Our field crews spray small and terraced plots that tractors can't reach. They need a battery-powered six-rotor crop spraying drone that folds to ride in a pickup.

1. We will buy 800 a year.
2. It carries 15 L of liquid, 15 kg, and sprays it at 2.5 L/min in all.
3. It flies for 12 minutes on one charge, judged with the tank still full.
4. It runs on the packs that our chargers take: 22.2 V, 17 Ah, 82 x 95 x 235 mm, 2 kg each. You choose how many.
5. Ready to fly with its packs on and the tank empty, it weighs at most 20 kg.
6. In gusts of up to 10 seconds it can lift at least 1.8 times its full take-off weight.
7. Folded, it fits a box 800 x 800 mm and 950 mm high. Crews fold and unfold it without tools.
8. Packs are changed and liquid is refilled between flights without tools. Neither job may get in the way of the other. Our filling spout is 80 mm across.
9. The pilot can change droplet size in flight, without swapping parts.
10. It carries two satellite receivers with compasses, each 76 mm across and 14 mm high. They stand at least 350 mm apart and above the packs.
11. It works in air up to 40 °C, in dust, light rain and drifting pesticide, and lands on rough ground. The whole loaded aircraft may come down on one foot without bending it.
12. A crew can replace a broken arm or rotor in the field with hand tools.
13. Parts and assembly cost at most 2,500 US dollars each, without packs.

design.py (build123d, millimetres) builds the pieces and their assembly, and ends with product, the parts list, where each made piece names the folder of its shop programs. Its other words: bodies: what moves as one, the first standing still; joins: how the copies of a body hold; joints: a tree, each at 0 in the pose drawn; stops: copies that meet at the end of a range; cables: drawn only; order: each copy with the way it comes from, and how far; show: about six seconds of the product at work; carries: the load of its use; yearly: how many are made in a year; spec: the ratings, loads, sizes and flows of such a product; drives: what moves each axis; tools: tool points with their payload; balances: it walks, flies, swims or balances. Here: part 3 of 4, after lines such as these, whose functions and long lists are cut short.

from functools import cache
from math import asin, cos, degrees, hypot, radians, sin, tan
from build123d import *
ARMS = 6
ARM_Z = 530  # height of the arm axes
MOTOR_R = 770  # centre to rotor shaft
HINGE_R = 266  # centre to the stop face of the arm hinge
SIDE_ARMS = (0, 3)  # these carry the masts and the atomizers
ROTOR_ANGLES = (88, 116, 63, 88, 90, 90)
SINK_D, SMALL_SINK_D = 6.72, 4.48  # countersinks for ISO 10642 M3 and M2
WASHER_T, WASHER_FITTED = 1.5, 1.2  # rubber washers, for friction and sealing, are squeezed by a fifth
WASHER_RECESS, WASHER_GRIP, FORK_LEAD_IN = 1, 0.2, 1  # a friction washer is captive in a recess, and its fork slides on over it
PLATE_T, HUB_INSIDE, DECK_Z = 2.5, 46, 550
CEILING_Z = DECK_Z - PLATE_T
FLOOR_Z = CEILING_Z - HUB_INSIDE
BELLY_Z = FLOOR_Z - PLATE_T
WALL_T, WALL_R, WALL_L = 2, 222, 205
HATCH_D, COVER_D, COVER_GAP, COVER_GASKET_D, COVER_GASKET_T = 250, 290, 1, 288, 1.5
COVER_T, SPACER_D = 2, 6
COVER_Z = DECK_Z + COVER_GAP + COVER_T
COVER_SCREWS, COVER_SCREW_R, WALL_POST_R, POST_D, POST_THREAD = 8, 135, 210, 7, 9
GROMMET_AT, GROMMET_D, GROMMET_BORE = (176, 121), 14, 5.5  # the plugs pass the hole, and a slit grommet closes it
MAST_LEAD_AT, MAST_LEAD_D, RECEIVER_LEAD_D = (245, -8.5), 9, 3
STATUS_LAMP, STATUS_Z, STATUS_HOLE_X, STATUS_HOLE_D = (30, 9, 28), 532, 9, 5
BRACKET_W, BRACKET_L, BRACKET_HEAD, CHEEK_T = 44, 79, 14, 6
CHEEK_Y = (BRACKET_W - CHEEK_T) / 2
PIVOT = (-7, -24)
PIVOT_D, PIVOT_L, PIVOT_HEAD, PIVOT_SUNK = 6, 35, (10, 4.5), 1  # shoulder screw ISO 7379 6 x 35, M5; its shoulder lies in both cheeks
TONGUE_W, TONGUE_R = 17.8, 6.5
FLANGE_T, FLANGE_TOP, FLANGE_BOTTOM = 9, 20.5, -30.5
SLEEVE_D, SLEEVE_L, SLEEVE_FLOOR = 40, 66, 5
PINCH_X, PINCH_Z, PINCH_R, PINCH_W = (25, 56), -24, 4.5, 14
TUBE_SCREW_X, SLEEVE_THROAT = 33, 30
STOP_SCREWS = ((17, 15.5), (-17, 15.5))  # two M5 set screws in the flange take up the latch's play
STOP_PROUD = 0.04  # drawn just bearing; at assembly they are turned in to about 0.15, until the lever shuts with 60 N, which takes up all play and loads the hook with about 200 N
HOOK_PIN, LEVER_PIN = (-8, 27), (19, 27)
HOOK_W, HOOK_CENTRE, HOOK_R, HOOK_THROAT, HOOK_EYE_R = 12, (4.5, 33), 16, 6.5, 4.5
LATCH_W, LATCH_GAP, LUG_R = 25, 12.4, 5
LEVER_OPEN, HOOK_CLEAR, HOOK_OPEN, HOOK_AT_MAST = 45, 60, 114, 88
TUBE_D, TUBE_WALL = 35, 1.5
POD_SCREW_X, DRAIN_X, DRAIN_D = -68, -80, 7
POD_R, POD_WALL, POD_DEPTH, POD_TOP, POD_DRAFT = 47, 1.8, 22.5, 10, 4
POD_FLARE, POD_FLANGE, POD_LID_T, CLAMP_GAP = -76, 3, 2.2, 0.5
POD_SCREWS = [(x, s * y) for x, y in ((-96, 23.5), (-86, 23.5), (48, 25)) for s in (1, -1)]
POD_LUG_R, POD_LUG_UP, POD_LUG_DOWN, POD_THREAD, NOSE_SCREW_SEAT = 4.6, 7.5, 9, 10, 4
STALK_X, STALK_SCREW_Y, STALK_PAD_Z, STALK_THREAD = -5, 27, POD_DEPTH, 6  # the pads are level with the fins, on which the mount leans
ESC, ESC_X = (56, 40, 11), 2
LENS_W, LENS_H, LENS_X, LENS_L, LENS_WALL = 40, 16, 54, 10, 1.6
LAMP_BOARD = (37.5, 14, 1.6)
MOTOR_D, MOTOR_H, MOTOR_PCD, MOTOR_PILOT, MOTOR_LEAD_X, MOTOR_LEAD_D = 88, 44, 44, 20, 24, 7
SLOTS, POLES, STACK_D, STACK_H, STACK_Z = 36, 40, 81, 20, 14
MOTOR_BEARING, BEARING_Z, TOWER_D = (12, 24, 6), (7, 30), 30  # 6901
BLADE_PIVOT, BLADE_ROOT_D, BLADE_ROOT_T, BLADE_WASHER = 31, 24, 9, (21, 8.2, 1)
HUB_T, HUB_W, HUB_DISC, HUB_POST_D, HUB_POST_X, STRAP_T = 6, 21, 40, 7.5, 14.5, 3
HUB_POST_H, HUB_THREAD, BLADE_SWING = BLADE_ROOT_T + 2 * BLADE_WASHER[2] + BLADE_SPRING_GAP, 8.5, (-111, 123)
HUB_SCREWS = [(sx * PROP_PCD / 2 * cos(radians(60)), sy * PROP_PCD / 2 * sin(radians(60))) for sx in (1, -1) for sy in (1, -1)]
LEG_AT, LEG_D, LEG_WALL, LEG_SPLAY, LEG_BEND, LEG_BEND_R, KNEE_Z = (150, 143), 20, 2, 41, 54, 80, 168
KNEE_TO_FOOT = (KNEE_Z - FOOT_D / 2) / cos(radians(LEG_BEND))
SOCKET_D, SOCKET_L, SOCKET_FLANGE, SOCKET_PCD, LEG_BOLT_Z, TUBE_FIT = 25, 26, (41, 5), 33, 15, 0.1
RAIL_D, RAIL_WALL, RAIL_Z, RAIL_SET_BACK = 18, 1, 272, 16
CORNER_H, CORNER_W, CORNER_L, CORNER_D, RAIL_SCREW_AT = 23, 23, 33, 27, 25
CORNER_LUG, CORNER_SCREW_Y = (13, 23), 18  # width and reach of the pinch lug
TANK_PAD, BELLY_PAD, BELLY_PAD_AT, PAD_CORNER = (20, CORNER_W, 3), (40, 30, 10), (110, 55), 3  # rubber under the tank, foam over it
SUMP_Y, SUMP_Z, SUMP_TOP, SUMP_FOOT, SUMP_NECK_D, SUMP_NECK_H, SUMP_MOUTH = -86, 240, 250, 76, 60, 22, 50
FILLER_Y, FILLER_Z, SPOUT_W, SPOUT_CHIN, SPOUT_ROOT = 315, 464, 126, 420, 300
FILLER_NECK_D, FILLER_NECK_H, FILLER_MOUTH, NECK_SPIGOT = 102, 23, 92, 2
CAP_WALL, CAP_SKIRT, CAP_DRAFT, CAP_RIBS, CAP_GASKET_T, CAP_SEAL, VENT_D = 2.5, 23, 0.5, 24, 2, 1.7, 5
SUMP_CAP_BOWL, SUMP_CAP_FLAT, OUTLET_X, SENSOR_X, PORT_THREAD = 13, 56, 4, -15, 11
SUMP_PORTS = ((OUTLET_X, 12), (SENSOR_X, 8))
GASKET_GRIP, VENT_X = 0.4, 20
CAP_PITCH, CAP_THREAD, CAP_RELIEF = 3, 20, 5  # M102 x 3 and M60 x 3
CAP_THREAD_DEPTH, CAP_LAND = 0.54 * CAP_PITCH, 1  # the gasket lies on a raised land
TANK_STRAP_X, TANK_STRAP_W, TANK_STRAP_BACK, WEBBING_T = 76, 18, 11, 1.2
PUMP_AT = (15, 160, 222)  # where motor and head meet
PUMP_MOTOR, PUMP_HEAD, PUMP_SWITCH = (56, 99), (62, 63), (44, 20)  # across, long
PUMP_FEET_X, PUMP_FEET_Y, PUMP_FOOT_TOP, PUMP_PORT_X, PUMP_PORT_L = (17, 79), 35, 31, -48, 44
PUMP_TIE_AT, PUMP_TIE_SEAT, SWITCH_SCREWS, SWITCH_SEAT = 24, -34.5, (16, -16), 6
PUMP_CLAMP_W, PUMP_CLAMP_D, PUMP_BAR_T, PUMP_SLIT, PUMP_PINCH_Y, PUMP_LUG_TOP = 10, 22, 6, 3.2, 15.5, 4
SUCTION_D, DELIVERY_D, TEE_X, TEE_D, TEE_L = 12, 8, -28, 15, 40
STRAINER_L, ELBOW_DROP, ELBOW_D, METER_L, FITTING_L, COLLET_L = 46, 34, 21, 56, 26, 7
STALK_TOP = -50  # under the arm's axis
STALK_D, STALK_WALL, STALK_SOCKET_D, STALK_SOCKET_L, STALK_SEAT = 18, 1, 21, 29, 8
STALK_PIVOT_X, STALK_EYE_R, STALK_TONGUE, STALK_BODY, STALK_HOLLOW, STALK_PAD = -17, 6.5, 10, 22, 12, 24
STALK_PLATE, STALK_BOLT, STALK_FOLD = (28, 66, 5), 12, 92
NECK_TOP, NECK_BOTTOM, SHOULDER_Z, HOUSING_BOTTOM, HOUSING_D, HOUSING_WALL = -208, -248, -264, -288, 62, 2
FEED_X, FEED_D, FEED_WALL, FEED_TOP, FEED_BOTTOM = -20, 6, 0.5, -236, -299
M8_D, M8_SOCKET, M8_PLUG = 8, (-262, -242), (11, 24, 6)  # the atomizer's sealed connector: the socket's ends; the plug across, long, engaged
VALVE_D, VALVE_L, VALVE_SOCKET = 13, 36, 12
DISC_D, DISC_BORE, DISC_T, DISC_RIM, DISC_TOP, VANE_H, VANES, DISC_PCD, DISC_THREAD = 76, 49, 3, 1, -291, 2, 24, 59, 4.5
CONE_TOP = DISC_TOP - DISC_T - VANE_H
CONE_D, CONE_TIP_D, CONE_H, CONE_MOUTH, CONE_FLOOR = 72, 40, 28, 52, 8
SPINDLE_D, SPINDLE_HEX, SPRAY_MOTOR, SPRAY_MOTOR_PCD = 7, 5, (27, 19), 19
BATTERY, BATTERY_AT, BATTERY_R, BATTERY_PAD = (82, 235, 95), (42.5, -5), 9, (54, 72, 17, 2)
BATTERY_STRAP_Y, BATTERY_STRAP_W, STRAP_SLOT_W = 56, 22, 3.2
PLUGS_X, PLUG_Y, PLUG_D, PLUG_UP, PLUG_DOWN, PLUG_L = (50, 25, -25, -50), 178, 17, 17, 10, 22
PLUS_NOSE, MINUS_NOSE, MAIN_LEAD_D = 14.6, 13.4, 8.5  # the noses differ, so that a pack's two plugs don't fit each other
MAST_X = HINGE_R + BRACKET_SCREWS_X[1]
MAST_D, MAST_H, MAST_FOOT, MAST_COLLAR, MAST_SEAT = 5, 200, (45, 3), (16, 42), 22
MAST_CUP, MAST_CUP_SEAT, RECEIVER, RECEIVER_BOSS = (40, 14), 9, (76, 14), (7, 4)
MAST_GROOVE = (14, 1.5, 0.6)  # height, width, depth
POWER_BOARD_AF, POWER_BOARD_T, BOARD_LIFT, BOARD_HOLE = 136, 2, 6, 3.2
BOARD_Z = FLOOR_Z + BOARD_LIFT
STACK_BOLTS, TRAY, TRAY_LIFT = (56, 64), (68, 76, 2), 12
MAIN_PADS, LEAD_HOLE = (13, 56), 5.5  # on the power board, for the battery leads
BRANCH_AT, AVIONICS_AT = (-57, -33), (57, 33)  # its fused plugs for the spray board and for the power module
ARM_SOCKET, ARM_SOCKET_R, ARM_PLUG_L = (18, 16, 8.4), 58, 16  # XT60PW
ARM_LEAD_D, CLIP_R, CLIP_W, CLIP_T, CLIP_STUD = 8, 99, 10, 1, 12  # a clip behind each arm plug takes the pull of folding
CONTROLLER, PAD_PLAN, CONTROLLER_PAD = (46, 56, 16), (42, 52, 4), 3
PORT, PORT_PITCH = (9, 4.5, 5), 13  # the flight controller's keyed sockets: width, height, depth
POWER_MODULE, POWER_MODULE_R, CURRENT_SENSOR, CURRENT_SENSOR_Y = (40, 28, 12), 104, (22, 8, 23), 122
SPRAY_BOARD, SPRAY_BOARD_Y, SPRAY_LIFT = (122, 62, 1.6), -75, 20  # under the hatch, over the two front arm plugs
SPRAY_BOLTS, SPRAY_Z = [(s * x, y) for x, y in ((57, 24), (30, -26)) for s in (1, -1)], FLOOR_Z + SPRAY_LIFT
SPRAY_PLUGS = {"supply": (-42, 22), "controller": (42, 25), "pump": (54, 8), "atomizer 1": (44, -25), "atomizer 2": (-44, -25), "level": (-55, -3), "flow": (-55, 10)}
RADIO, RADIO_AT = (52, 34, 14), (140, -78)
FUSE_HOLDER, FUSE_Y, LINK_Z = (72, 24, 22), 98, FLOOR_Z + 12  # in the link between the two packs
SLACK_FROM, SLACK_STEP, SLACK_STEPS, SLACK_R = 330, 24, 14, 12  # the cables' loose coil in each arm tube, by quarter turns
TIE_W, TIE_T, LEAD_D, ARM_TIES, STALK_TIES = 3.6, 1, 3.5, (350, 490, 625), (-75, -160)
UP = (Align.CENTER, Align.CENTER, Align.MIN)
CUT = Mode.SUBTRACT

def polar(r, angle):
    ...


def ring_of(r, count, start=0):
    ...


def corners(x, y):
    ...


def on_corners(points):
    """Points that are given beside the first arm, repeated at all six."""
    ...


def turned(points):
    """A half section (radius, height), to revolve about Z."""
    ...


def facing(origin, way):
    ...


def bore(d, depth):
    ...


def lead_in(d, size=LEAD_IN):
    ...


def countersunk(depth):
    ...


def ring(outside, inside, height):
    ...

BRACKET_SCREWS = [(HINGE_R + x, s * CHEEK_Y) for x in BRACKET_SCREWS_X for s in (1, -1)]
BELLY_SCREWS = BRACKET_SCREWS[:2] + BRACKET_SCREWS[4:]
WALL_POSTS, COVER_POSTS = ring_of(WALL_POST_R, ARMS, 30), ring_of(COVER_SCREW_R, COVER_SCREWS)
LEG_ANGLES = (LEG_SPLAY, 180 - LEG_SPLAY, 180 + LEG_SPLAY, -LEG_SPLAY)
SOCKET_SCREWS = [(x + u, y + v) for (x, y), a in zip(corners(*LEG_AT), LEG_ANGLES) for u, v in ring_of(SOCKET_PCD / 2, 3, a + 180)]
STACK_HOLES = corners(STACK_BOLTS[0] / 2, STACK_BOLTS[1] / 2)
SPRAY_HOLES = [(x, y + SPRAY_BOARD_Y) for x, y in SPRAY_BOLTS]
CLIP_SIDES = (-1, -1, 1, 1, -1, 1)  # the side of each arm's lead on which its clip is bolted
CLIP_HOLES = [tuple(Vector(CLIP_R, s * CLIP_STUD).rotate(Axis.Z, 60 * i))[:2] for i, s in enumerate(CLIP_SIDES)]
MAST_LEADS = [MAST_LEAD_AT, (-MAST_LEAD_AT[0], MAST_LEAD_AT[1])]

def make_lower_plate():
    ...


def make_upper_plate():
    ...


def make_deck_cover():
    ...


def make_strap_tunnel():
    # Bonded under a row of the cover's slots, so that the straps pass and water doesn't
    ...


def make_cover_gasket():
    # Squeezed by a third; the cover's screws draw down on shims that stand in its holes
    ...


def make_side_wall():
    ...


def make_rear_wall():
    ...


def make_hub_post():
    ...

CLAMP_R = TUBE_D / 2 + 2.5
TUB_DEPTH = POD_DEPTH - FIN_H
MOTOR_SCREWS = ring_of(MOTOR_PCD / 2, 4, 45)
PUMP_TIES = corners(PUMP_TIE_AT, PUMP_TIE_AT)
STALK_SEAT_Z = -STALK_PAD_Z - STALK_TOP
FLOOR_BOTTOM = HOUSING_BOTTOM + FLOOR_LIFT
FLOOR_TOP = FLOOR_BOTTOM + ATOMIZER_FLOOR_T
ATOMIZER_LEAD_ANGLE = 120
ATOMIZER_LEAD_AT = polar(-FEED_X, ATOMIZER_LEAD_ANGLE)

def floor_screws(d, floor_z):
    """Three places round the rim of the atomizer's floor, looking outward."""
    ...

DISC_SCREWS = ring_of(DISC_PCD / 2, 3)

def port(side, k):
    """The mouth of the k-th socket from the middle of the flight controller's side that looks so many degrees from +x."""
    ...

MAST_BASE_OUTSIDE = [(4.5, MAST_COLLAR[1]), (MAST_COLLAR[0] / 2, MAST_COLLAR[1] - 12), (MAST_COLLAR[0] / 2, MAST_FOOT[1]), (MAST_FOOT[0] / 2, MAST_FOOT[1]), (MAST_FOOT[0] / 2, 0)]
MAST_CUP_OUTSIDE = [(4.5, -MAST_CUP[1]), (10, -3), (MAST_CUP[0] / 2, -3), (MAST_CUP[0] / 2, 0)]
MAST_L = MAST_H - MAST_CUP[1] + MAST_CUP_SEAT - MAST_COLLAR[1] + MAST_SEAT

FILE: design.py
def make_mast_base():
    with BuildPart() as base:
        revolve(turned([(0, 0), (0, MAST_COLLAR[1])] + MAST_BASE_OUTSIDE), Axis.Z)
        with BuildSketch(Plane.XZ), Locations((MAST_COLLAR[0] / 2, MAST_GROOVE[0])):
            Rectangle(2 * MAST_GROOVE[2], MAST_GROOVE[1])
        revolve(axis=Axis.Z, mode=CUT)
        with Locations((0, 0, MAST_COLLAR[1])):
            bore(MAST_D + TUBE_FIT, MAST_SEAT)
            lead_in(MAST_D + TUBE_FIT)
        with Locations([(0, s * CHEEK_Y, MAST_FOOT[1]) for s in (1, -1)]):
            countersunk(MAST_FOOT[1])
    return base.part


def make_mast_rod():
    with BuildPart() as rod:
        Cylinder(MAST_D / 2, MAST_L, align=UP)
    return rod.part


def make_mast_cup():
    with BuildPart() as cup:
        revolve(turned([(0, 0), (0, -MAST_CUP[1])] + MAST_CUP_OUTSIDE), Axis.Z)
        with Locations(facing((0, 0, -MAST_CUP[1]), (0, 0, -1))):
            bore(MAST_D + TUBE_FIT, MAST_CUP_SEAT)
            lead_in(MAST_D + TUBE_FIT)
    return cup.part


def make_receiver():
    with BuildPart() as receiver:
        Cylinder(RECEIVER[0] / 2, RECEIVER[1] - 2, align=UP)
        fillet(receiver.edges().filter_by(GeomType.CIRCLE), 5)
        with Locations((0, 0, RECEIVER[1] - 2)):
            Cone(RECEIVER[0] / 2 - 12, RECEIVER[0] / 2 - 20, 2, align=UP)
        with Locations(facing((0, -RECEIVER[0] / 2, RECEIVER[1] / 2 - 1), (0, -1, 0))):  # where the lead leaves
            Cylinder(RECEIVER_BOSS[0] / 2, 2 * RECEIVER_BOSS[1])
    return receiver.part


# ================================================================ standard fasteners
def hex_key(across_flats, z):
    with BuildSketch(Plane.XY.offset(z)) as hexagon:
        RegularPolygon(across_flats / 2, 6, major_radius=False)
    return hexagon.sketch


def screw(d, length, head, key, top):
    with BuildPart() as part:
        revolve(turned([(0, -length), (d * 0.38, -length), (d / 2, d * 0.12 - length), *head, (0, top)]), Axis.Z)
        extrude(hex_key(key, top), -d * 0.4, mode=CUT)
    return part.part


def cap_screw(d, length):
    r, key = {2: (1.9, 1.5), 3: (2.75, 2.5), 4: (3.5, 3), 5: (4.25, 4)}[d]
    return screw(d, length, [(d / 2, 0), (r, 0), (r, d * 0.9), (r * 0.91, d)], key, d)


def button_screw(d, length):
    r, top = d * 0.95, d * 0.55
    return screw(d, length, [(d / 2, 0), (r, 0), (r, top * 0.15), (r * 0.9, top * 0.4), (r * 0.42, top)], {2.5: 1.5, 3: 2, 4: 2.5, 5: 3}[d] * 0.95, top)


def flat_screw(d, length):
    head, key = {2: (SMALL_SINK_D, 1.3), 3: (SINK_D, 2)}[d]
    return screw(d, length, [(d / 2, (d - head) / 2), (head / 2, 0)], key, 0)


def set_screw(d, length):
    return screw(d, length, [(d / 2, 0)], d / 2, 0)


def thin_nut(d):
    with BuildPart() as nut:
        extrude(hex_key({8: 13, 12: 18}[d], 0), d / 2)
        Hole(d / 2)
    return nut.part


def lock_nut(d):
    across, metal, height = {3: (5.5, 2.4, 4), 4: (7, 3.2, 5), 5: (8, 4.7, 6.2)}[d]
    with BuildPart() as nut:
        extrude(hex_key(across, 0), metal)
        Cylinder(across * 0.45, height, align=UP)
        Hole(d / 2)
    return nut.part


# ================================================================ where each copy stands, on which body, and how it gets there
PLACES, BODIES, JOINS, JOINTS, STOPS, DRIVES = {}, {"frame": []}, [], [], [], []
ABOVE, BELOW, REAR, FRONT, RIGHT, LEFT = (0, 0, 1), (0, 0, -1), (0, 1, 0), (0, -1, 0), (1, 0, 0), (-1, 0, 0)
WORLD, ON_EDGE, OVER = Location(), Rot(90, 0, 0), Rot(180, 0, 0)


def point(place, p=(0, 0, 0)):
    return [round(v, 4) for v in (place * Pos(p)).position]


def way(place, direction):
    return [round(v, 6) for v in (place * Pos(direction)).position - place.position]


def put(name, places, body="frame"):
    """Stands copies of a piece at these places, and gives their names."""
    known = PLACES.setdefault(name, [])
    first = len(known)
    known += places if isinstance(places, list) else [places]
    names = [f"{name}-{k + 1}" for k in range(first, len(known))]
    BODIES.setdefault(body, []).extend(names)
    return names


def place_of(copy):
    name, _, number = copy.rpartition("-")
    return PLACES[name][int(number) - 1]


def step(names, direction, travel, frame=WORLD):
    return [{"put": names, "from": way(frame, direction), "travel": travel}]


def axial(names, travel):
    """Screws, nuts and bushes come along their own axes; those that are parallel go in together."""
    ways = {}
    for name in names:
        ways.setdefault(tuple(round(v, 4) + 0 for v in way(place_of(name), ABOVE)), []).append(name)
    return [s for group in ways.values() for s in step(group, ABOVE, travel, place_of(group[0]))]


def first(names):
    return [{"put": names}]


def aside(name, steps, direction, travel, frame=WORLD):
    return [{"group": name, "steps": steps}] + step(["@" + name], direction, travel, frame)


def in_place(names, how):
    return [{"put": [name], "in_place": how} for name in names]


def join(these, those, how):
    JOINS.extend([a, b, how] for a in these for b in those)


def hinge(name, on, place, direction, **more):
    JOINTS.append({"name": name, "type": "hinge", "on": on, "moves": name, "at": point(place), "axis": way(place, direction), **more})


def upright(points, z):
    return [Pos(x, y, z) for x, y in points]


def hanging(points, z):
    return [Pos(x, y, z) * OVER for x, y in points]


def squeezed(seat):
    """Where a rubber washer stands that is squeezed on this face."""
    return seat * Pos(0, 0, (WASHER_FITTED - WASHER_T) / 2)


def friction_washers(name, pivot, width, eye, body):
    """Pressed into the recesses on both sides of an eye."""
    washers = put(name, [squeezed(pivot * facing((0, s * (width / 2 - WASHER_RECESS), 0), (0, s, 0))) for s in (1, -1)], body)
    join(washers, eye, "press")
    return washers


def bolted(place, half, bolt, nut, length, body="frame"):
    """A bolt across y, with its head on the -y side, and its lock nut."""
    return axial(put(bolt, place * facing((0, -half, 0), FRONT), body), length + 2) + axial(put(nut, place * facing((0, half, 0), REAR), body), 10)


def arm_frame(i):
    return Pos(0, 0, ARM_Z) * Rot(0, 0, 60 * i)


def stalk_frame(i):
    return arm_frame(i) * Pos(MOTOR_R + STALK_X, 0, STALK_TOP)


TRAY_Z = BOARD_Z + POWER_BOARD_T + TRAY_LIFT
CONTROLLER_Z = TRAY_Z + TRAY[2] + CONTROLLER_PAD


ARM_SOCKETS = [Rot(0, 0, 60 * i) * Pos(ARM_SOCKET_R, 0, BOARD_Z + POWER_BOARD_T) for i in range(ARMS)]
MODULE_AT = Rot(0, 0, 30) * Pos(POWER_MODULE_R, 0, FLOOR_Z)

def hub_steps():
    lower = put("Lower plate", Pos(0, 0, BELLY_Z))
    steps = first(lower) + step(put("Hinge bracket", [arm_frame(i) * Pos(HINGE_R, 0, 0) for i in range(ARMS)]), ABOVE, 20)
    steps += step(put("Hub post", upright(WALL_POSTS + COVER_POSTS, FLOOR_Z)), ABOVE, 20)
    steps += axial(put("Plate screw", hanging(on_corners(BELLY_SCREWS) + WALL_POSTS + COVER_POSTS, BELLY_Z)), 12)
    steps += step(put("Leg socket", [Pos(x, y, BELLY_Z) * Rot(0, 0, a) for (x, y), a in zip(corners(*LEG_AT), LEG_ANGLES)]), BELOW, 20)
    steps += axial(put("Socket screw", upright(SOCKET_SCREWS, FLOOR_Z)), 12)
    grommets = put("Grommet", upright(corners(*GROMMET_AT), BELLY_Z))
    join(grommets, lower, "snap")
    steps += step(grommets, ABOVE, 10)

    steps += axial(put("Stack bolt", hanging(STACK_HOLES + SPRAY_HOLES, BELLY_Z)), 32) + axial(put("Board bolt", hanging(CLIP_HOLES, BELLY_Z)), 18)
    steps += step(put("Board spacer", upright(STACK_HOLES + CLIP_HOLES, FLOOR_Z)) + put("Tall spacer", upright(SPRAY_HOLES, FLOOR_Z)), ABOVE, 30)
    board, soldered = put("Power board", Pos(0, 0, BOARD_Z)), put("Arm socket", ARM_SOCKETS)
    join(soldered, board, "solder")
    steps += aside("power board", first(board) + step(soldered, ABOVE, 10), ABOVE, 50)
    steps += step(put("Tray spacer", upright(STACK_HOLES, BOARD_Z + POWER_BOARD_T)), ABOVE, 22)
    tray = put("Controller tray", Pos(0, 0, TRAY_Z))
    steps += step(tray, ABOVE, 30) + axial(put("Small lock nut", upright(STACK_HOLES, TRAY_Z + TRAY[2])), 10)
    pad, controller = put("Controller pad", Pos(0, 0, TRAY_Z + TRAY[2])), put("Flight controller", Pos(0, 0, CONTROLLER_Z))
    units = put("Radio", Pos(*RADIO_AT, FLOOR_Z) * Rot(0, 0, 60)) + put("Power module", MODULE_AT)
    units += put("Fuse holder", Pos(0, FUSE_Y, FLOOR_Z)) + put("Current sensor", Pos(PLUGS_X[1], CURRENT_SENSOR_Y, FLOOR_Z))
    foam = put("Belly pad", upright(corners(*BELLY_PAD_AT), BELLY_Z - BELLY_PAD[2]))
    join(pad, tray + controller, "glue")
    join(units + foam, lower, "glue")  # by double-sided tape, which is not drawn
    return steps + step(pad, ABOVE, 30) + step(controller, ABOVE, 30) + step(units, ABOVE, 50) + step(foam, BELOW, 10)


def deck_steps():
    # A bead of silicone closes the walls' seams and tab slots. The hub keeps out rain, and drains through the hinges' forks. The bead is not drawn
    walls = [Rot(0, 0, 60 * i) * Pos(0, WALL_R, FLOOR_Z + HUB_INSIDE / 2) * Rot(90, 180, 0) for i in range(ARMS)]
    rear = put("Rear wall", walls[0])
    steps = step(rear + put("Side wall", walls[1:]), ABOVE, 55)
    upper, spots = put("Upper plate", Pos(0, 0, CEILING_Z)), [(x, PLUG_Y) for x in PLUGS_X]
    sockets = put("Plus socket", upright(spots[::2], DECK_Z)) + put("Minus socket", upright(spots[1::2], DECK_Z))
    grommets = put("Lead grommet", upright(MAST_LEADS, CEILING_Z))
    join(grommets, upper, "snap")
    deck = first(upper) + step(sockets, ABOVE, 15) + axial(put("Panel nut", hanging(spots, CEILING_Z)), 12) + step(grommets, ABOVE, 10)  # the sockets' leads are soldered now
    deck_screws = [p for p in on_corners(BRACKET_SCREWS) if abs(abs(p[0]) - MAST_X) > 0.1]
    steps += aside("deck", deck, ABOVE, 20) + axial(put("Plate screw", upright(deck_screws + WALL_POSTS, DECK_Z)), 12)
    lamp = put("Status lamp", Pos(0, WALL_R + WALL_T, STATUS_Z) * Rot(-90, 0, 0))
    join(lamp, rear, "glue")
    return steps + step(lamp, REAR, 15)


def hatch_steps():
    """With arms and masts on, all is plugged through the hatch, and the cover closes it."""
    steps = []
    for i, place in enumerate(ARM_SOCKETS):
        plug = put("Arm plug", place * Pos(ARM_SOCKET[0], 0, 0))
        join(plug, [f"Arm socket-{i + 1}"], "press")  # sprung contacts hold it, and it pulls out by hand
        steps.append({"put": plug, "path": [way(place, (10, 0, 0)), [0, 0, 60]]})
    clips = put("Lead clip", [Pos(x, y, BOARD_Z) * Rot(0, 0, 60 * i + 180 * (s > 0)) for i, ((x, y), s) in enumerate(zip(CLIP_HOLES, CLIP_SIDES))])
    steps += step(clips, ABOVE, 50) + axial(put("Small lock nut", upright(CLIP_HOLES, BOARD_Z + 2 * CLIP_T)), 45)
    steps += step(put("Spray board", Pos(0, SPRAY_BOARD_Y, SPRAY_Z)), ABOVE, 35) + axial(put("Small lock nut", upright(SPRAY_HOLES, SPRAY_Z + SPRAY_BOARD[2])), 30)
    steps += step(put("Cover gasket", Pos(0, 0, DECK_Z + (COVER_GAP - COVER_GASKET_T) / 2)), ABOVE, 10) + step(put("Cover shim", upright(COVER_POSTS, DECK_Z)), ABOVE, 10)
    cover = put("Deck cover", Pos(0, 0, DECK_Z + COVER_GAP))
    tunnels = put("Strap tunnel", upright([(0, BATTERY_STRAP_Y), (0, -BATTERY_STRAP_Y)], DECK_Z + COVER_GAP - PLATE_T))
    join(tunnels, cover, "glue")
    steps += aside("cover", first(cover) + step(tunnels, BELOW, 10), ABOVE, 10)
    return steps + axial(put("Cover screw", upright(COVER_POSTS, COVER_Z)), 14)


def mast_steps(x):
    foot = Pos(x, 0, DECK_Z)
    base, rod = put("Mast base", foot), put("Mast rod", foot * Pos(0, 0, MAST_COLLAR[1] - MAST_SEAT))
    cup, receiver = put("Mast cup", foot * Pos(0, 0, MAST_H)), put("Receiver", foot * Pos(0, 0, MAST_H))
    ties = put("Mast tie", [foot * Pos(0, 0, z) * Rot(0, 0, -90) for z in (75, 145)])
    join(rod, base + cup, "glue")
    join(receiver, cup, "glue")
    join(ties, rod, "tie")
    screws = put("Cover screw", [foot * Pos(0, s * CHEEK_Y, MAST_FOOT[1]) for s in (1, -1)])
    return step(base, ABOVE, 10) + axial(screws, 14) + step(rod, ABOVE, 25) + step(cup, ABOVE, 12) + step(receiver, ABOVE, 10) + in_place(ties, "tied")


SUMP_CAP_AT = Pos(0, SUMP_Y, SUMP_Z - SUMP_NECK_H - CAP_SEAL)
FILLER_CAP_AT = Pos(0, FILLER_Y, FILLER_Z + FILLER_NECK_H + CAP_SEAL)
ELBOW_AT = SUMP_CAP_AT * Pos(OUTLET_X, 0, -SUMP_CAP_BOWL - WASHER_FITTED - STRAINER_L - COLLET_L)
ELBOW_MOUTH = ELBOW_AT * facing((0, FITTING_L, COLLET_L - ELBOW_DROP), REAR)
PUMP_INLET = Pos(PUMP_AT) * facing((PUMP_PORT_X, -PUMP_PORT_L, 0), FRONT)
PUMP_OUTLET = Pos(PUMP_AT) * facing((PUMP_PORT_X, PUMP_PORT_L, 0), REAR)
TEE_AT = Pos(TEE_X, LEG_AT[1] + (RAIL_D + TEE_D) / 2, RAIL_Z)
TEE_MOUTHS = [TEE_AT * facing(Vector(d) * TEE_L / 2, d) for d in (RIGHT, LEFT, REAR)]


def tank_steps():
    tank = put("Tank", WORLD)
    squeeze = Pos(0, 0, -CAP_GASKET_T)
    necks = put("Filler neck", Pos(0, FILLER_Y, FILLER_Z)) + put("Sump neck", Pos(0, SUMP_Y, SUMP_Z) * OVER)
    join(necks, tank, "weld")
    steps = first(tank) + axial(necks, 10)
    cap, gasket = put("Sump cap", SUMP_CAP_AT * OVER), put("Sump gasket", SUMP_CAP_AT * OVER * squeeze)
    join(gasket, cap, "press")
    bowl = first(cap)
    for (x, _), fitting, part in zip(SUMP_PORTS, (("Strainer head", "Strainer"), ("Level sensor",)), ("Strainer", "Sensor")):
        shoulder = SUMP_CAP_AT * Pos(x, 0, -SUMP_CAP_BOWL - WASHER_FITTED) * Rot(0, 0, 90)
        bowl += step(put(f"{part} seal", squeezed(shoulder)), BELOW, 5) + step([copy for name in fitting for copy in put(name, shoulder)], BELOW, 16)
        bowl += step(put(f"{part} nut", shoulder * Pos(0, 0, WASHER_FITTED + CAP_WALL)), ABOVE, 36)
    steps += aside("sump cap", bowl + step(gasket, ABOVE, 26), BELOW, 25)
    elbow = put("Sump elbow", ELBOW_AT)
    join(elbow, ["Strainer-1"], "press")  # the toothed collet of a push-in fitting grips the stem
    steps += step(elbow + put("Elbow collet", [ELBOW_AT, ELBOW_MOUTH]), BELOW, 22)
    cap, gasket = put("Filler cap", FILLER_CAP_AT, "filler cap"), put("Filler gasket", FILLER_CAP_AT * squeeze, "filler cap")
    vent = put("Vent valve", FILLER_CAP_AT * Pos(VENT_X, 0, CAP_LAND), "filler cap")
    join(gasket, cap, "press")
    join(vent, cap, "snap")
    JOINTS.append({"name": "filler cap", "type": "screw", "on": "frame", "moves": "filler cap", "at": point(FILLER_CAP_AT), "axis": ABOVE, "pitch": CAP_PITCH, "range": [0, 360 * (CAP_THREAD // CAP_PITCH + 2)], "comes_out": True})
    return steps + aside("filler cap", first(cap) + step(vent, BELOW, 30) + step(gasket, BELOW, 26), ABOVE, 25)


def pump_steps():
    pump = Pos(PUMP_AT)
    unit = put("Pump motor", pump) + put("Pump head", pump) + put("Pump switch", pump * Pos(-PUMP_HEAD[1], 0, 0)) + put("Pump rotor", pump, "pump")
    hinge("pump", "frame", pump, RIGHT)
    DRIVES.append({"joint": "pump", "by": ["Pump motor-1", "Pump rotor-1"], "rated": 0.09, "peak": 0.25, "speed": 3000 * 6})
    feet = [pump * Pos(x, s * PUMP_FEET_Y, PUMP_FOOT_TOP) for x in PUMP_FEET_X for s in (1, -1)]
    steps = first(unit) + axial(put("Pump head screw", [pump * facing((PUMP_TIE_SEAT, y, z), LEFT) for y, z in PUMP_TIES]), 72)
    steps += axial(put("Clamp screw", [pump * facing((-PUMP_HEAD[1] - SWITCH_SEAT, 0, z), LEFT) for z in SWITCH_SCREWS]), 30)
    steps += axial(put("Flow meter", PUMP_INLET) + put("Meter collet", PUMP_INLET * Pos(0, 0, METER_L)), 12)
    steps += axial(put("Outlet fitting", PUMP_OUTLET) + put("Outlet collet", PUMP_OUTLET * Pos(0, 0, FITTING_L)), 12) + step(put("Pump damper", feet), ABOVE, 10)
    return aside("pump", steps, BELOW, 30) + axial(put("Pump screw", [f * Pos(0, 0, -3) * OVER for f in feet]), 14)


def cradle_steps():
    """Two halves, each a cross rail with its corner clamps, are pushed onto the side rails; the legs go through the clamps to their screws, and the tank is set on the pads."""
    turns = (WORLD, Rot(0, 180, 0), Rot(0, 0, 180), OVER)
    spots = [Pos(x, y, RAIL_Z) * turn for (x, y), turn in zip(corners(*LEG_AT), turns)]
    clamps = put("Corner clamp", spots)
    rear, front = put("Cross rail", [Pos(0, LEG_AT[1], RAIL_Z), Pos(0, -LEG_AT[1], RAIL_Z) * Rot(0, 0, 180)])
    sides = put("Side rail", [Pos(s * LEG_AT[0], 0, RAIL_Z) * Rot(0, 0, -90 * s) for s in (1, -1)])
    rings = [Pos(PUMP_AT[0] + x, LEG_AT[1], RAIL_Z) * Location(Plane.YZ) for x in PUMP_FEET_X]
    pump_clamps = put("Pump clamp", rings)
    join(pump_clamps, [rear], "clamp")
    steps = first([rear]) + step(pump_clamps[:1], RIGHT, 120) + step(pump_clamps[1:], RIGHT, 60)
    steps += axial(put("Pump clamp screw", [r * facing((PUMP_PINCH_Y, PUMP_LUG_TOP, 0), REAR) for r in rings]), 18)
    steps += step(clamps[:1], RIGHT, 30) + step(clamps[1:2], LEFT, 30) + step(sides, FRONT, 30)
    steps += aside("front rail", first([front]) + step(clamps[2:3], LEFT, 30) + step(clamps[3:], RIGHT, 30), FRONT, 30)
    steps += axial(put("Tube screw", [s * f for s in spots for f in (facing((-RAIL_SCREW_AT, CORNER_W / 2, 0), REAR), facing((CORNER_W / 2, -RAIL_SCREW_AT, 0), RIGHT))]), 8)
    tops = [Pos(x, y, BELLY_Z) * Rot(0, 0, a) for (x, y), a in zip(corners(*LEG_AT), LEG_ANGLES)]
    for k, (top, clamp) in enumerate(zip(tops, clamps)):
        leg, foot = put("Leg", top), top * Pos(0, 0, KNEE_Z - BELLY_Z) * Rot(0, -LEG_BEND, 0) * Pos(0, 0, -KNEE_TO_FOOT)
        shoe = put("Foot", foot)
        join(shoe, leg, "press")
        join(leg, [clamp], "clamp")
        steps += aside(f"leg {k + 1}", first(leg) + step(shoe, BELOW, 25, foot), BELOW, 245)
    steps += axial(put("Socket screw", [s * facing((CORNER_D / 2, 0, 0), RIGHT) for s in spots]), 10)
    steps += axial(put("Corner screw", [s * facing((CORNER_LUG[0] / 2, CORNER_SCREW_Y, 0), RIGHT) for s in spots]), 14)
    steps += pump_steps()
    tee = put("Hose tee", TEE_AT)
    ties = put("Tee tie", [Pos(TEE_X + s * 14, LEG_AT[1], RAIL_Z) * Location(Plane.YZ) for s in (1, -1)])
    rail_ties = put("Rail tie", [Pos(x, -LEG_AT[1], RAIL_Z) * Rot(0, 90, 0) for x in (-82, -35, 42)])
    join(ties, tee + [rear], "tie")
    join(rail_ties, [front], "tie")
    steps += step(tee + put("Tee collet", TEE_MOUTHS), REAR, 20) + in_place(ties + rail_ties, "tied")
    inset = CORNER_L - TANK_PAD[0] / 2
    for spot, clamp in zip(spots, clamps):
        pads = put("Tank pad", [Pos(point(spot, p)) * Pos(0, 0, CORNER_H / 2) * Rot(0, 0, a) for p, a in (((-inset, 0, 0), 0), ((0, -inset, 0), 90))])
        join(pads, [clamp], "glue")
        join(["Tank-1"], pads, "rests")
        steps += step(pads, ABOVE, 10)
    steps += aside("tank", tank_steps(), ABOVE, 400)
    steps = aside("undercarriage", steps, BELOW, 40)
    for top in tops:
        flip = top * Rot(0, 0, 180 * (top.position.X * top.position.Y < 0))
        steps += bolted(flip * Pos(0, 0, -LEG_BOLT_Z), SOCKET_D / 2, "Leg bolt", "Lock nut", 35)
    straps = put("Tank strap", [Pos(s * TANK_STRAP_X, 0, 0) for s in (1, -1)])
    join(straps, [rear, "Lower plate-1"], "tie")  # closed by hook and loop
    return steps + in_place(straps, "threaded")


def stalk_steps(i, arm):
    n, top = SIDE_ARMS.index(i) + 1, stalk_frame(i)
    stalk, spinner = f"stalk {n}", f"atomizer {n}"
    floor_top, cone_top, pivot = top * Pos(0, 0, FLOOR_TOP), top * Pos(0, 0, CONE_TOP), top * Pos(STALK_PIVOT_X, 0, 0)
    floor, housing = put("Atomizer floor", top * Pos(0, 0, FLOOR_BOTTOM), stalk), put("Atomizer housing", top, stalk)
    motor = put("Spray motor stator", floor_top, stalk) + put("Spray motor rotor", floor_top, spinner)
    controller = put("Spray controller", floor_top * Rot(0, 0, ATOMIZER_LEAD_ANGLE) * Pos(-FEED_X, 0, 0), stalk)
    feed = put("Feed tube", top * Pos(FEED_X, 0, FEED_BOTTOM), stalk)
    join(controller, floor, "glue")
    valve = put("Drip valve", top * Pos(FEED_X, 0, FEED_TOP - VALVE_SOCKET), stalk)
    join(feed, housing, "glue")
    join(valve, feed, "press")  # the toothed collet of a push-in fitting grips the tube
    head = first(floor) + step(motor, ABOVE, 45) + axial(put("Plate screw", [top * p for p in hanging(ring_of(SPRAY_MOTOR_PCD / 2, 2, 90), FLOOR_BOTTOM)], stalk), 12)
    head += step(controller, ABOVE, 20) + step(housing, ABOVE, 30) + axial(put("Floor screw", [top * p for p in floor_screws(HOUSING_D, FLOOR_BOTTOM)], stalk), 8)
    inlet = top * Pos(*ATOMIZER_LEAD_AT, M8_SOCKET[1])
    connector, plug = put("Atomizer socket", inlet, stalk), put("Atomizer plug", inlet, stalk)
    seal = put("Spindle seal", top * Pos(0, 0, FLOOR_BOTTOM), spinner)
    join(connector, housing, "glue")
    join(seal, motor[1:], "press")
    head += step(feed, BELOW, 66) + step(valve, ABOVE, 15) + step(connector, ABOVE, 12) + axial(plug, 8) + step(seal, BELOW, 40)
    disc = put("Spray disc", cone_top * Pos(0, 0, VANE_H), spinner)
    cone = first(put(("Purple cone", "Red cone")[n - 1], cone_top, spinner)) + step(disc, ABOVE, 10)
    cone += axial(put("Disc screw", [top * p for p in upright(DISC_SCREWS, DISC_TOP)], spinner), 10)
    head += aside(f"cone {n}", cone, BELOW, 40) + step(put("Cone washer", cone_top * Pos(0, 0, -CONE_H - 0.5), spinner), BELOW, 5)
    head += axial(put("Cone screw", cone_top * Pos(0, 0, -CONE_H - 0.5) * OVER, spinner), 12)
    tube, socket = put("Stalk tube", top * Pos(0, 0, -STALK_SEAT), stalk), put("Stalk socket", top, stalk)
    head += step(tube, ABOVE, 30) + step(socket, ABOVE, 25)
    for z in (-STALK_SEAT - STALK_BOLT, NECK_TOP - STALK_BOLT):
        head += bolted(top * Pos(0, 0, z), STALK_SOCKET_D / 2, "Cross bolt", "Small lock nut", 30, stalk)
    ties = put("Stalk tie", [top * Pos(0, 0, z) * Rot(0, 0, 180) for z in STALK_TIES], stalk)
    join(ties, tube, "tie")
    mount = put("Stalk mount", top, arm)
    steps = step(mount, BELOW, 10) + axial(put("Stalk screw", [top * p for p in hanging([(0, STALK_SCREW_Y), (0, -STALK_SCREW_Y)], STALK_SEAT_Z - STALK_PLATE[2])], arm), 12)
    washers = friction_washers("Stalk washer", pivot, STALK_TONGUE, socket, stalk)
    steps += aside(stalk, head + axial(washers, 5) + in_place(ties, "tied"), BELOW, 20) + bolted(pivot, STALK_BODY / 2, "Stalk pivot", "Large lock nut", 30, arm)
    hinge(stalk, arm, pivot, REAR, range=[0, STALK_FOLD], holds_by=washers[:1] + mount)
    hinge(spinner, stalk, cone_top, ABOVE)
    STOPS.append({"joint": stalk, "at": 0, "between": socket + mount})
    DRIVES.append({"joint": spinner, "by": motor, "rated": 0.045, "peak": 0.08, "speed": 13000 * 6})  # 1.25 L/min thrown off the rim takes 0.037 N m at this speed
    return steps


def rotor_frame(i):
    return arm_frame(i) * Pos(MOTOR_R, 0, POD_TOP) * Rot(0, 0, ROTOR_ANGLES[i])


def sense(i):
    """Neighbouring rotors turn opposite ways; 1 is anticlockwise, seen from above."""
    return 1 - 2 * (i % 2)


def stowed(i):
    """The hub across the arm, and both blades laid back along it."""
    return {f"rotor {i + 1}": sense(i) * (90 - ROTOR_ANGLES[i]), f"blade {i + 1}a": 90, f"blade {i + 1}b": -90}


def propeller_steps(i):
    rotor, seat = f"rotor {i + 1}", rotor_frame(i) * Pos(0, 0, MOTOR_H)
    roots = [seat * Rot(0, 0, a) * Pos(BLADE_PIVOT, 0, HUB_T + BLADE_WASHER[2]) for a in (0, 180)]
    hub, pins = put("Blade hub", seat, rotor), put("Blade pin", [seat * Pos(s * BLADE_PIVOT, 0, 0) for s in (1, -1)], rotor)
    join(pins, hub, "press")
    steps = aside(f"blade hub {i + 1}", first(hub) + step(pins, BELOW, 25), ABOVE, 10) + axial(put("Clamp screw", [seat * p for p in upright(HUB_SCREWS, HUB_T)], rotor), 14)
    washers = put("Blade washer", [r * Pos(0, 0, -BLADE_WASHER[2]) for r in roots], rotor)
    steps += step(washers, ABOVE, 18)
    for root, washer, side in zip(roots, washers, "ab"):
        blade = put("Anticlockwise blade" if sense(i) > 0 else "Clockwise blade", root, f"blade {i + 1}{side}")
        hinge(f"blade {i + 1}{side}", rotor, root, ABOVE, range=sorted(sense(i) * a for a in BLADE_SWING), holds_by=[washer] + blade)
        steps += step(blade, ABOVE, 30)
    steps += step(put("Blade washer", [r * Pos(0, 0, BLADE_ROOT_T) for r in roots], rotor), ABOVE, 10)
    steps += step(put("Blade spring", [r * Pos(0, 0, BLADE_ROOT_T + BLADE_WASHER[2]) for r in roots], rotor), ABOVE, 10)
    strap = seat * Pos(0, 0, HUB_T + HUB_POST_H)
    steps += step(put("Blade strap", strap, rotor), ABOVE, 10) + axial(put("Motor screw", [strap * Pos(s * HUB_POST_X, 0, STRAP_T) for s in (1, -1)], rotor), 12)
    return steps + axial(put("Blade bolt", [strap * Pos(s * BLADE_PIVOT, 0, STRAP_T) for s in (1, -1)], rotor), 14)


def pod_steps(i, arm, tube):
    pod, rotor = arm_frame(i) * Pos(MOTOR_R, 0, 0), f"rotor {i + 1}"
    seat, under = pod * Pos(0, 0, POD_TOP), pod * OVER
    lower, upper = put("Pod lower", under, arm), put("Pod upper", pod, arm)
    esc, lens = put("Speed controller", pod * Pos(ESC_X, 0, POD_WALL - TUB_DEPTH), arm), put("Lamp lens", under, arm)
    lamp = put("Lamp board", pod * Pos(LENS_X - LAMP_BOARD[2], 0, -LENS_H / 2) * Location(Plane.YZ), arm)
    join(esc + lens, lower, "glue")
    join(lamp, lens, "glue")
    join(lower + upper, tube, "clamp")
    tub = first(lower) + step(esc, ABOVE, 25) + aside(f"lamp {i + 1}", first(lens) + step(lamp, LEFT, 10, pod), ABOVE, 20)
    stator, bell = put("Motor base", seat, arm), put("Motor bell", rotor_frame(i), rotor)
    motor = stator + put("Motor stack", seat, arm) + put("Motor winding", seat, arm) + put("Bearing outer ring", [seat * Pos(0, 0, z) for z in BEARING_Z], arm)
    motor += bell + put("Motor flux ring", rotor_frame(i), rotor) + put("Motor magnets", rotor_frame(i), rotor) + put("Bearing inner ring", [seat * Pos(0, 0, z) for z in BEARING_Z], rotor)
    lid = first(upper) + step(motor, ABOVE, 10) + axial(put("Motor screw", [pod * p for p in hanging(MOTOR_SCREWS, POD_TOP - POD_LID_T)], arm), 12)
    hinge(rotor, arm, seat, (0, 0, sense(i)))
    DRIVES.append({"joint": rotor, "by": stator + bell, "rated": 2.8, "peak": 5.2, "speed": 4200 * 6})
    steps = aside(f"pod tub {i + 1}", tub, BELOW, 25) + aside(f"pod lid {i + 1}", lid, ABOVE, 25)
    steps += axial(put("Pod screw", [pod * p for p in upright(POD_SCREWS[:4], POD_LUG_UP)], arm), 18)
    return steps + axial(put("Clamp screw", [pod * p for p in upright(POD_SCREWS[4:], NOSE_SCREW_SEAT)], arm) + put("Tube screw", pod * Pos(POD_SCREW_X, 0, CLAMP_R), arm), 14)


def arm_steps(i):
    n, root = i + 1, arm_frame(i) * Pos(HINGE_R, 0, 0)
    arm, hook, lever = f"arm {n}", f"hook {n}", f"lever {n}"
    pivot, hook_pin, lever_pin = (root * Pos(x, 0, z) for x, z in (PIVOT, HOOK_PIN, LEVER_PIN))
    sleeve, tube = put("Arm sleeve", root, arm), put("Arm tube", root * Pos(SLEEVE_FLOOR, 0, 0), arm)
    bushes = put("Hinge bush", [pivot * facing((0, s * TONGUE_W / 2, 0), (0, s, 0)) for s in (1, -1)], arm)
    join(bushes, sleeve, "press")
    join(sleeve, tube, "clamp")
    steps = first(sleeve) + axial(bushes, 20) + step(tube, RIGHT, SLEEVE_L, root)
    steps += axial(put("Tube screw", [root * facing((TUBE_SCREW_X, s * SLEEVE_D / 2, 0), (0, s, 0)) for s in (1, -1)], arm), 8)
    steps += axial(put("Clamp screw", [root * facing((x, -PINCH_W / 2, PINCH_Z), FRONT) for x in PINCH_X], arm), 14)
    steps += axial(put("Stop screw", [root * facing((FLANGE_T - 1 - STOP_PROUD, y, z), RIGHT) for y, z in STOP_SCREWS], arm), 12)
    steps += pod_steps(i, arm, tube)
    if i in SIDE_ARMS:
        ties = put("Arm tie", [arm_frame(i) * Pos(r, 0, 0) * Rot(60 * i, 0, 0) * Location(Plane.YZ) for r in ARM_TIES], arm)
        guard = put("Drain bush", arm_frame(i) * facing((MOTOR_R + DRAIN_X, 0, -CLAMP_R), BELOW), arm)
        join(ties, tube, "tie")
        join(guard, tube, "press")
        steps += axial(guard, 10) + stalk_steps(i, arm) + in_place(ties, "tied")
    steps = aside(arm, steps, RIGHT, 30, root) + axial(put("Hinge pin", pivot * facing((0, PIVOT_SUNK - BRACKET_W / 2, 0), FRONT)), 48)
    claw, handle = put("Latch hook", root * ON_EDGE, hook), put("Latch lever", lever_pin * ON_EDGE, lever)
    washers = friction_washers("Lever washer", lever_pin, HOOK_W, claw, hook)
    steps += aside(hook, first(claw) + axial(washers, 5), ABOVE, 20) + bolted(hook_pin, LATCH_W / 2, "Latch pin", "Small lock nut", 32)
    steps += step(handle, RIGHT, 25, root) + bolted(lever_pin, LATCH_W / 2, "Latch pin", "Small lock nut", 32, lever)
    unlatched = {lever: LEVER_OPEN, hook: HOOK_CLEAR}
    stalk = {f"stalk {SIDE_ARMS.index(i) + 1}": 90} if i in SIDE_ARMS else {}
    hinge(arm, "frame", pivot, REAR, range=[0, 90], after={**unlatched, **stowed(i), **stalk}, holds_by=handle + sleeve, lifted=True)  # folded, it stands on the rims of its pods' noses
    hinge(hook, "frame", hook_pin, FRONT, range=[0, HOOK_AT_MAST if i in SIDE_ARMS else HOOK_OPEN], after={lever: LEVER_OPEN}, holds_by="hand")
    hinge(lever, hook, lever_pin, FRONT, range=[0, LEVER_OPEN], holds_by=washers[:1] + handle)
    STOPS.extend({"joint": arm, "at": at, "between": sleeve + [f"Hinge bracket-{n}"]} for at in (0, 90))
    STOPS.extend({"joint": joint, "at": 0, "between": piece + sleeve} for joint, piece in ((hook, claw), (lever, handle)))
    return steps


BATTERY_BACK = BATTERY_AT[1] + BATTERY[1] / 2
ALARM_AT = (BATTERY_AT[0] + 12, COVER_Z + 32)


def battery_steps():
    steps = []
    for s in (1, -1):
        seat = Pos(s * BATTERY_AT[0], BATTERY_AT[1], COVER_Z)
        pack, pads = put("Battery", seat), put("Battery pad", [seat * Pos(0, end * (BATTERY[1] - BATTERY_PAD[3]) / 2, 0) for end in (1, -1)])
        alarm = put("Voltage alarm", Pos(s * ALARM_AT[0], BATTERY_BACK, ALARM_AT[1]) * Rot(-90, 0, 0))
        straps = put("Battery strap", [Pos(s * BATTERY_AT[0], y, COVER_Z) for y in (BATTERY_STRAP_Y, -BATTERY_STRAP_Y)])
        join(pads, pack, "glue")
        join(alarm, pads[:1], "glue")  # it sticks to a patch of hook and loop
        join(straps, pack, "tie")  # closed by hook and loop
        steps += step(pack + pads, ABOVE, 20) + step(alarm, REAR, 10) + in_place(straps, "threaded")
    for k, x in reversed(list(enumerate(PLUGS_X))):
        pole = ("Plus", "Minus")[k % 2]
        plug = put(f"{pole} plug", Pos(x, PLUG_Y, DECK_Z + PLUG_UP))
        join(plug, [f"{pole} socket-{k // 2 + 1}"], "press")  # its sprung bullet holds it, and it pulls out by hand
        steps += step(plug, ABOVE, 20)
    return steps


ORDER = hub_steps() + cradle_steps() + deck_steps() + [s for i in range(ARMS) for s in arm_steps(i)] + mast_steps(MAST_X) + mast_steps(-MAST_X)
ORDER += hatch_steps() + [s for i in range(ARMS) for s in propeller_steps(i)] + battery_steps()
JOINTS.sort(key=lambda joint: ("arm", "hook", "lever", "rotor", "blade", "stalk", "atomizer", "pump", "filler").index(joint["name"].split()[0]))


# ================================================================ cables and hoses
def cable(d, finish, *runs):
    """Each run is a body, its frame and corner points in that frame. Every corner is rounded to four and a half diameters."""
    marks = [(body, Vector(point(frame, p))) for body, frame, *points in runs for p in points]
    legs = [b[1] - a[1] for a, b in zip(marks, marks[1:])]
    turns = [0] + [tan(radians(a.get_angle(b) / 2)) for a, b in zip(legs, legs[1:])] + [0]
    room = [0.98 * leg.length / max(a + b, 1e-6) for leg, a, b in zip(legs, turns, turns[1:])]
    through = [(*marks[0], legs[0])]
    for k in range(1, len(legs)):
        body, corner = marks[k]
        cut = min(4.5 * d, room[k - 1], room[k]) * turns[k]
        through += [(body, corner - legs[k - 1].normalized() * cut, legs[k - 1])] * (cut > 0.5) + [(body, corner + legs[k].normalized() * cut, legs[k])]
    through.append((*marks[-1], legs[-1]))
    return {"d": d, "finish": finish, "through": [[body, [round(v, 2) for v in p], [round(v, 4) for v in heading.normalized()]] for body, p, heading in through]}


def fixed(*points):
    return ("frame", WORLD, *points)


def slack(start):
    """A loose coil along an arm tube, from this angle. It gives over 50 mm, of which folding the arm takes 40."""
    return [(SLACK_FROM + k * SLACK_STEP, *polar(SLACK_R, start + 90 * k)) for k in range(SLACK_STEPS + 1)]


def mouth(place, lead):
    """The end of a push-in collet, and a point straight out from it."""
    return point(place, (0, 0, COLLET_L)), point(place, (0, 0, COLLET_L + lead))


def spray_plug(name, z):
    x, y = SPRAY_PLUGS[name]
    return (x, y + SPRAY_BOARD_Y, SPRAY_Z + SPRAY_BOARD[2]), (x, y + SPRAY_BOARD_Y, z)


def controller_plug(side, k, lead=10):
    """The floor of one of the flight controller's sockets, and a point straight out from it."""
    place = Pos(0, 0, CONTROLLER_Z) * port(side, k)
    return point(place, (-PORT[2], 0, 0)), point(place, (lead, 0, 0))


BLACK, RED, WHITE, HOSE = "black rubber", "#d8281e plastic", "white plastic", "#e6e4dc plastic"
PHASES = (RED, BLACK, WHITE)
HIGH_Z = CEILING_Z - 6  # thin leads cross over the arms' cables here
ESC_END = MOTOR_R + ESC_X - ESC[0] / 2
ESC_TOP = POD_WALL - TUB_DEPTH + ESC[2]

def arm_cables(i):
    arm, frame, pod = f"arm {i + 1}", arm_frame(i), arm_frame(i) * Pos(MOTOR_R, 0, 0)
    plug_r, plug_z = ARM_SOCKET_R + ARM_SOCKET[0] + ARM_PLUG_L, BOARD_Z + POWER_BOARD_T + ARM_SOCKET[2] / 2 - ARM_Z
    signal = ((0, 0.5), (90, -1), (90, 1), (180, -0.5), (270, -1), (270, 1))[i]
    return [
        cable(ARM_LEAD_D, BLACK, ("frame", frame, (plug_r, 0, plug_z), (CLIP_R + 14, 0, plug_z), (COVER_SCREW_R + 4, 14, -12), (185, 0, 0), (HINGE_R - 20, 0, 0)),
              (arm, frame, (HINGE_R + 30, 0, 0), *slack(315), (700, 0, 1), (ESC_END - 14, 0, ESC_TOP - 3), (ESC_END, 0, ESC_TOP - 4))),
        cable(2.5, WHITE, fixed(*controller_plug(*signal)), ("frame", frame, (62, 0, 14), (110, 0, 14), (COVER_SCREW_R, -12, 8), (180, -7.5, 0), (HINGE_R - 20, -7.5, 0)),
              (arm, frame, (HINGE_R + 30, -7.5, 0), *slack(180), (700, 7.5, 0), (ESC_END - 14, 7.5, ESC_TOP - 2), (ESC_END, 7.5, ESC_TOP - 3))),
        *[cable(3, colour, (arm, pod * Pos(x, y, 0), (MOTOR_LEAD_X, 0, ESC_TOP), (MOTOR_LEAD_X, 0, POD_TOP + 4), (MOTOR_LEAD_X + 5, 0, POD_TOP + STACK_Z - 2.5))) for (x, y), colour in zip(ring_of(1.8, 3), PHASES)],
        cable(2, RED, (arm, pod, (ESC_X + ESC[0] / 2, 0, ESC_TOP - 3), (LENS_X - LAMP_BOARD[2], 0, -LENS_H / 2))),
    ]


def side_cables(i):
    n, s = SIDE_ARMS.index(i) + 1, sense(i)
    arm, stalk, frame, top = f"arm {i + 1}", f"stalk {n}", arm_frame(i), stalk_frame(i)
    drain, beside, hose_x = MOTOR_R + DRAIN_X, s * (TUBE_D + DELIVERY_D + 0.5) / 2, -(STALK_D + DELIVERY_D + 0.5) / 2
    mast, hole = s * MAST_X, (s * MAST_LEAD_AT[0], MAST_LEAD_AT[1])
    rod_side, head_z, valve_top = -(MAST_D + LEAD_D) / 2, DECK_Z + MAST_H + RECEIVER[1] / 2 - 1, FEED_TOP - VALVE_SOCKET + VALVE_L
    return [
        cable(DELIVERY_D, HOSE, fixed(*mouth(TEE_MOUTHS[n - 1], 10), (TEE_X + s * 65, 176, RAIL_Z + 2), (s * 160, 178, RAIL_Z + 6), (s * 186, 150, 370), (s * 190, 120, 470), (s * 250, 50, 480)),
              (arm, frame, (ARM_TIES[0] - 18, beside + s * 4, -6), (ARM_TIES[0] - 6, beside, 0), (ARM_TIES[1] + 10, beside, 0), (MOTOR_R - 100, s * 24, -30), (MOTOR_R - 50, s * 6, -46)),
              (stalk, top, (hose_x, 0, STALK_TIES[0] + 24), (hose_x, 0, STALK_TIES[1] - 10), (FEED_X, 0, valve_top + 16), (FEED_X, 0, valve_top))),
        cable(LEAD_D, BLACK, fixed(*spray_plug(f"atomizer {n}", HIGH_Z - 3), (s * 110, -70, HIGH_Z - 3)), ("frame", frame, (160, -s * 25, 8), (185, 0, 8), (HINGE_R - 20, 0, 8)),
              (arm, frame, (HINGE_R + 30, 0, 8), *slack(90)[:-1], (drain - 26, 0, -7), (drain - 12, 0, -4), (drain, 0, -4), (drain, 0, -36), (drain + 40, 8, -34), (MOTOR_R - 22, 25, -40)),
              (stalk, top, (-9.5, 21, -22), (-9.5, 6.3, STALK_TIES[0] + 10), (-9.5, 6.3, STALK_TIES[1] - 8), (*ATOMIZER_LEAD_AT, NECK_TOP + 8), (*ATOMIZER_LEAD_AT, M8_SOCKET[1] + M8_PLUG[1] - M8_PLUG[2]))),
        cable(LEAD_D, BLACK, (stalk, top, (*ATOMIZER_LEAD_AT, M8_SOCKET[0]), (*ATOMIZER_LEAD_AT, FLOOR_TOP + 12))),
        *[cable(1.2, colour, (stalk, top * Rot(0, 0, ATOMIZER_LEAD_ANGLE), (-FEED_X - 5, y, FLOOR_TOP + 3), (SPRAY_MOTOR[0] / 2, y, FLOOR_TOP + 3))) for y, colour in zip((-1.4, 0, 1.4), PHASES)],
        cable(RECEIVER_LEAD_D, BLACK, fixed((mast, -RECEIVER[0] / 2 - RECEIVER_BOSS[1], head_z), (mast, -RECEIVER[0] / 2 - 18, head_z), (mast, -RECEIVER[0] / 2 - 8, head_z - 24), (mast, rod_side, head_z - 44), (mast, rod_side, DECK_Z + 62),
                              (*hole, DECK_Z + 26), (*hole, HIGH_Z - 6), (hole[0] - s * 10, hole[1], HIGH_Z - 6), (s * 190, -9, HIGH_Z), (s * 135, -22, HIGH_Z), *controller_plug(60 * i, -s * 0.5, 30)[::-1])),
    ]


def down_leg(sx, sy):
    """From over a grommet down the outside of that leg."""
    x, y = GROMMET_AT
    return (sx * x, sy * y, HIGH_Z), (sx * x, sy * y, BELLY_Z - 30), (sx * (x - 8), sy * (y + 16), BELLY_Z - 90), (sx * (x - 8), sy * (y + 16), RAIL_Z + 30)


def frame_cables():
    plug_top, tail, board_top = DECK_Z + PLUG_UP + PLUG_L, DECK_Z - PLUG_DOWN, BOARD_Z + POWER_BOARD_T
    pack_top, under_rail, main_z = COVER_Z + BATTERY[2], RAIL_Z - (RAIL_D + LEAD_D + 0.5) / 2, tail - MAIN_LEAD_D / 2
    leads = [cable(MAIN_LEAD_D, (RED, BLACK)[k % 2], fixed((x0, BATTERY_BACK - 8, pack_top), (x0, BATTERY_BACK - 8, pack_top + rise), (x, PLUG_Y, pack_top + rise), (x, PLUG_Y, plug_top)))
             for k, (x, x0, rise) in enumerate(zip(PLUGS_X, (58, 24, -24, -48), (27, 48, 27, 48)))]
    leads += [cable(3, WHITE, fixed((s * 74, BATTERY_BACK, pack_top - 14), (s * 74, BATTERY_BACK + 22, pack_top - 14), (s * ALARM_AT[0], BATTERY_BACK + 14, ALARM_AT[1] + 26), (s * ALARM_AT[0], BATTERY_BACK + 5, ALARM_AT[1] + 13))) for s in (1, -1)]
    for s, main, link in ((1, RED, BLACK), (-1, BLACK, RED)):  # the outer sockets feed the board; the inner two meet in the fuse
        pad, outer, inner = (s * MAIN_PADS[0], MAIN_PADS[1]), s * PLUGS_X[0], s * PLUGS_X[1]
        leads.append(cable(MAIN_LEAD_D, main, fixed((outer, PLUG_Y, main_z), (outer, PLUG_Y - 22, main_z), (pad[0], FUSE_Y + 4, main_z), (*pad, main_z), (*pad, board_top))))
        leads.append(cable(MAIN_LEAD_D, link, fixed((inner, PLUG_Y, tail), (inner, PLUG_Y, LINK_Z), (inner, FUSE_Y + FUSE_HOLDER[1] / 2, LINK_Z))))
    module_in, module_out, module_sense = (point(MODULE_AT, (x, 0, POWER_MODULE[2])) for x in (-10, 2, 13))
    sensor_top = (PLUGS_X[1] + 7, CURRENT_SENSOR_Y, FLOOR_Z + CURRENT_SENSOR[2])
    return leads + [
        cable(3, RED, fixed((*AVIONICS_AT, board_top), (*AVIONICS_AT, board_top + 18), (*module_in[:2], board_top + 18), module_in)),
        cable(3, WHITE, fixed(module_out, (*module_out[:2], CONTROLLER_Z + CONTROLLER[2] / 2), *controller_plug(0, 1.5, 40)[::-1])),
        cable(2, WHITE, fixed((sensor_top[0] + 4, CURRENT_SENSOR_Y, sensor_top[2] - 2), (sensor_top[0] + 16, CURRENT_SENSOR_Y, sensor_top[2] - 2), (70, 95, TRAY_Z + 6), (*module_sense[:2], TRAY_Z + 6), module_sense)),
        cable(3, RED, fixed((*BRANCH_AT, board_top), (*BRANCH_AT, HIGH_Z - 2), *spray_plug("supply", HIGH_Z - 2)[::-1])),
        cable(2.5, WHITE, fixed(*spray_plug("controller", CONTROLLER_Z + CONTROLLER[2] / 2), *controller_plug(270, 0, 22)[::-1])),
        cable(2.5, WHITE, fixed((RADIO_AT[0] - 14.7, RADIO_AT[1] + 8.5, FLOOR_Z + 8), (100, -55, FLOOR_Z + 10), *controller_plug(0, -1.5, 40)[::-1])),
        cable(2.5, BLACK, fixed((*RADIO_AT, FLOOR_Z + RADIO[2]), (*RADIO_AT, HIGH_Z), *down_leg(1, -1)[:2], (LEG_AT[0] + 11, -LEG_AT[1], BELLY_Z - 100))),
        cable(2.5, BLACK, fixed((STATUS_HOLE_X, WALL_R + WALL_T, STATUS_Z), (STATUS_HOLE_X, COVER_SCREW_R - 8, STATUS_Z), *controller_plug(90, 0, 75)[::-1])),
        cable(LEAD_D + 0.5, BLACK, fixed(*spray_plug("pump", HIGH_Z + 2), (120, -55, HIGH_Z + 2), (162, -35, HIGH_Z + 4), (160, 70, HIGH_Z + 3), *down_leg(1, 1), (172, 145, 245), (150, 172, 232), (PUMP_AT[0] + PUMP_MOTOR[1], 172, 232))),
        cable(3, BLACK, fixed(*spray_plug("flow", HIGH_Z + 2), (-120, -55, HIGH_Z + 2), (-162, -35, HIGH_Z + 4), (-160, 70, HIGH_Z + 3), *down_leg(-1, 1), (-170, 125, 245), (-110, 94, 222), point(Pos(-16, 0, 0) * PUMP_INLET, (0, 0, 22)))),
        cable(LEAD_D, BLACK, fixed(*spray_plug("level", HIGH_Z - 7), (-120, -84, HIGH_Z - 7), *down_leg(-1, -1), (-170, -150, 252), (-140, -160, 250), (-104, -LEG_AT[1], under_rail), (-62, -LEG_AT[1], under_rail), (-56, -120, 238), (-45, -50, 226),
                                  (SENSOR_X, -42, 205), (SENSOR_X, -52, 182), (SENSOR_X, SUMP_Y + 5.5, 182))),
        cable(SUCTION_D, HOSE, fixed(*mouth(ELBOW_MOUTH, 40), *mouth(PUMP_INLET * Pos(0, 0, METER_L), 40)[::-1])),
        cable(DELIVERY_D, HOSE, fixed(*mouth(PUMP_OUTLET * Pos(0, 0, FITTING_L), 34), *mouth(TEE_MOUTHS[2], 85)[::-1])),
    ]


def copies(name, piece):
    return [place * piece for place in PLACES[name]]


if __name__ == "__main__":
    assembly = Compound(children=[
        *copies("Lower plate", make_lower_plate()),  # Lower plate
        *copies("Upper plate", make_upper_plate()),  # Upper plate
        *copies("Deck cover", make_deck_cover()),  # Deck cover
        *copies("Strap tunnel", make_strap_tunnel()),  # Strap tunnel
        *copies("Cover shim", ring(SPACER_D, 3.2, COVER_GAP)),  # Cover shim
        *copies("Cover gasket", make_cover_gasket()),  # Cover gasket
        *copies("Side wall", make_side_wall()),  # Side wall
        *copies("Rear wall", make_rear_wall()),  # Rear wall
        *copies("Hub post", make_hub_post()),  # Hub post
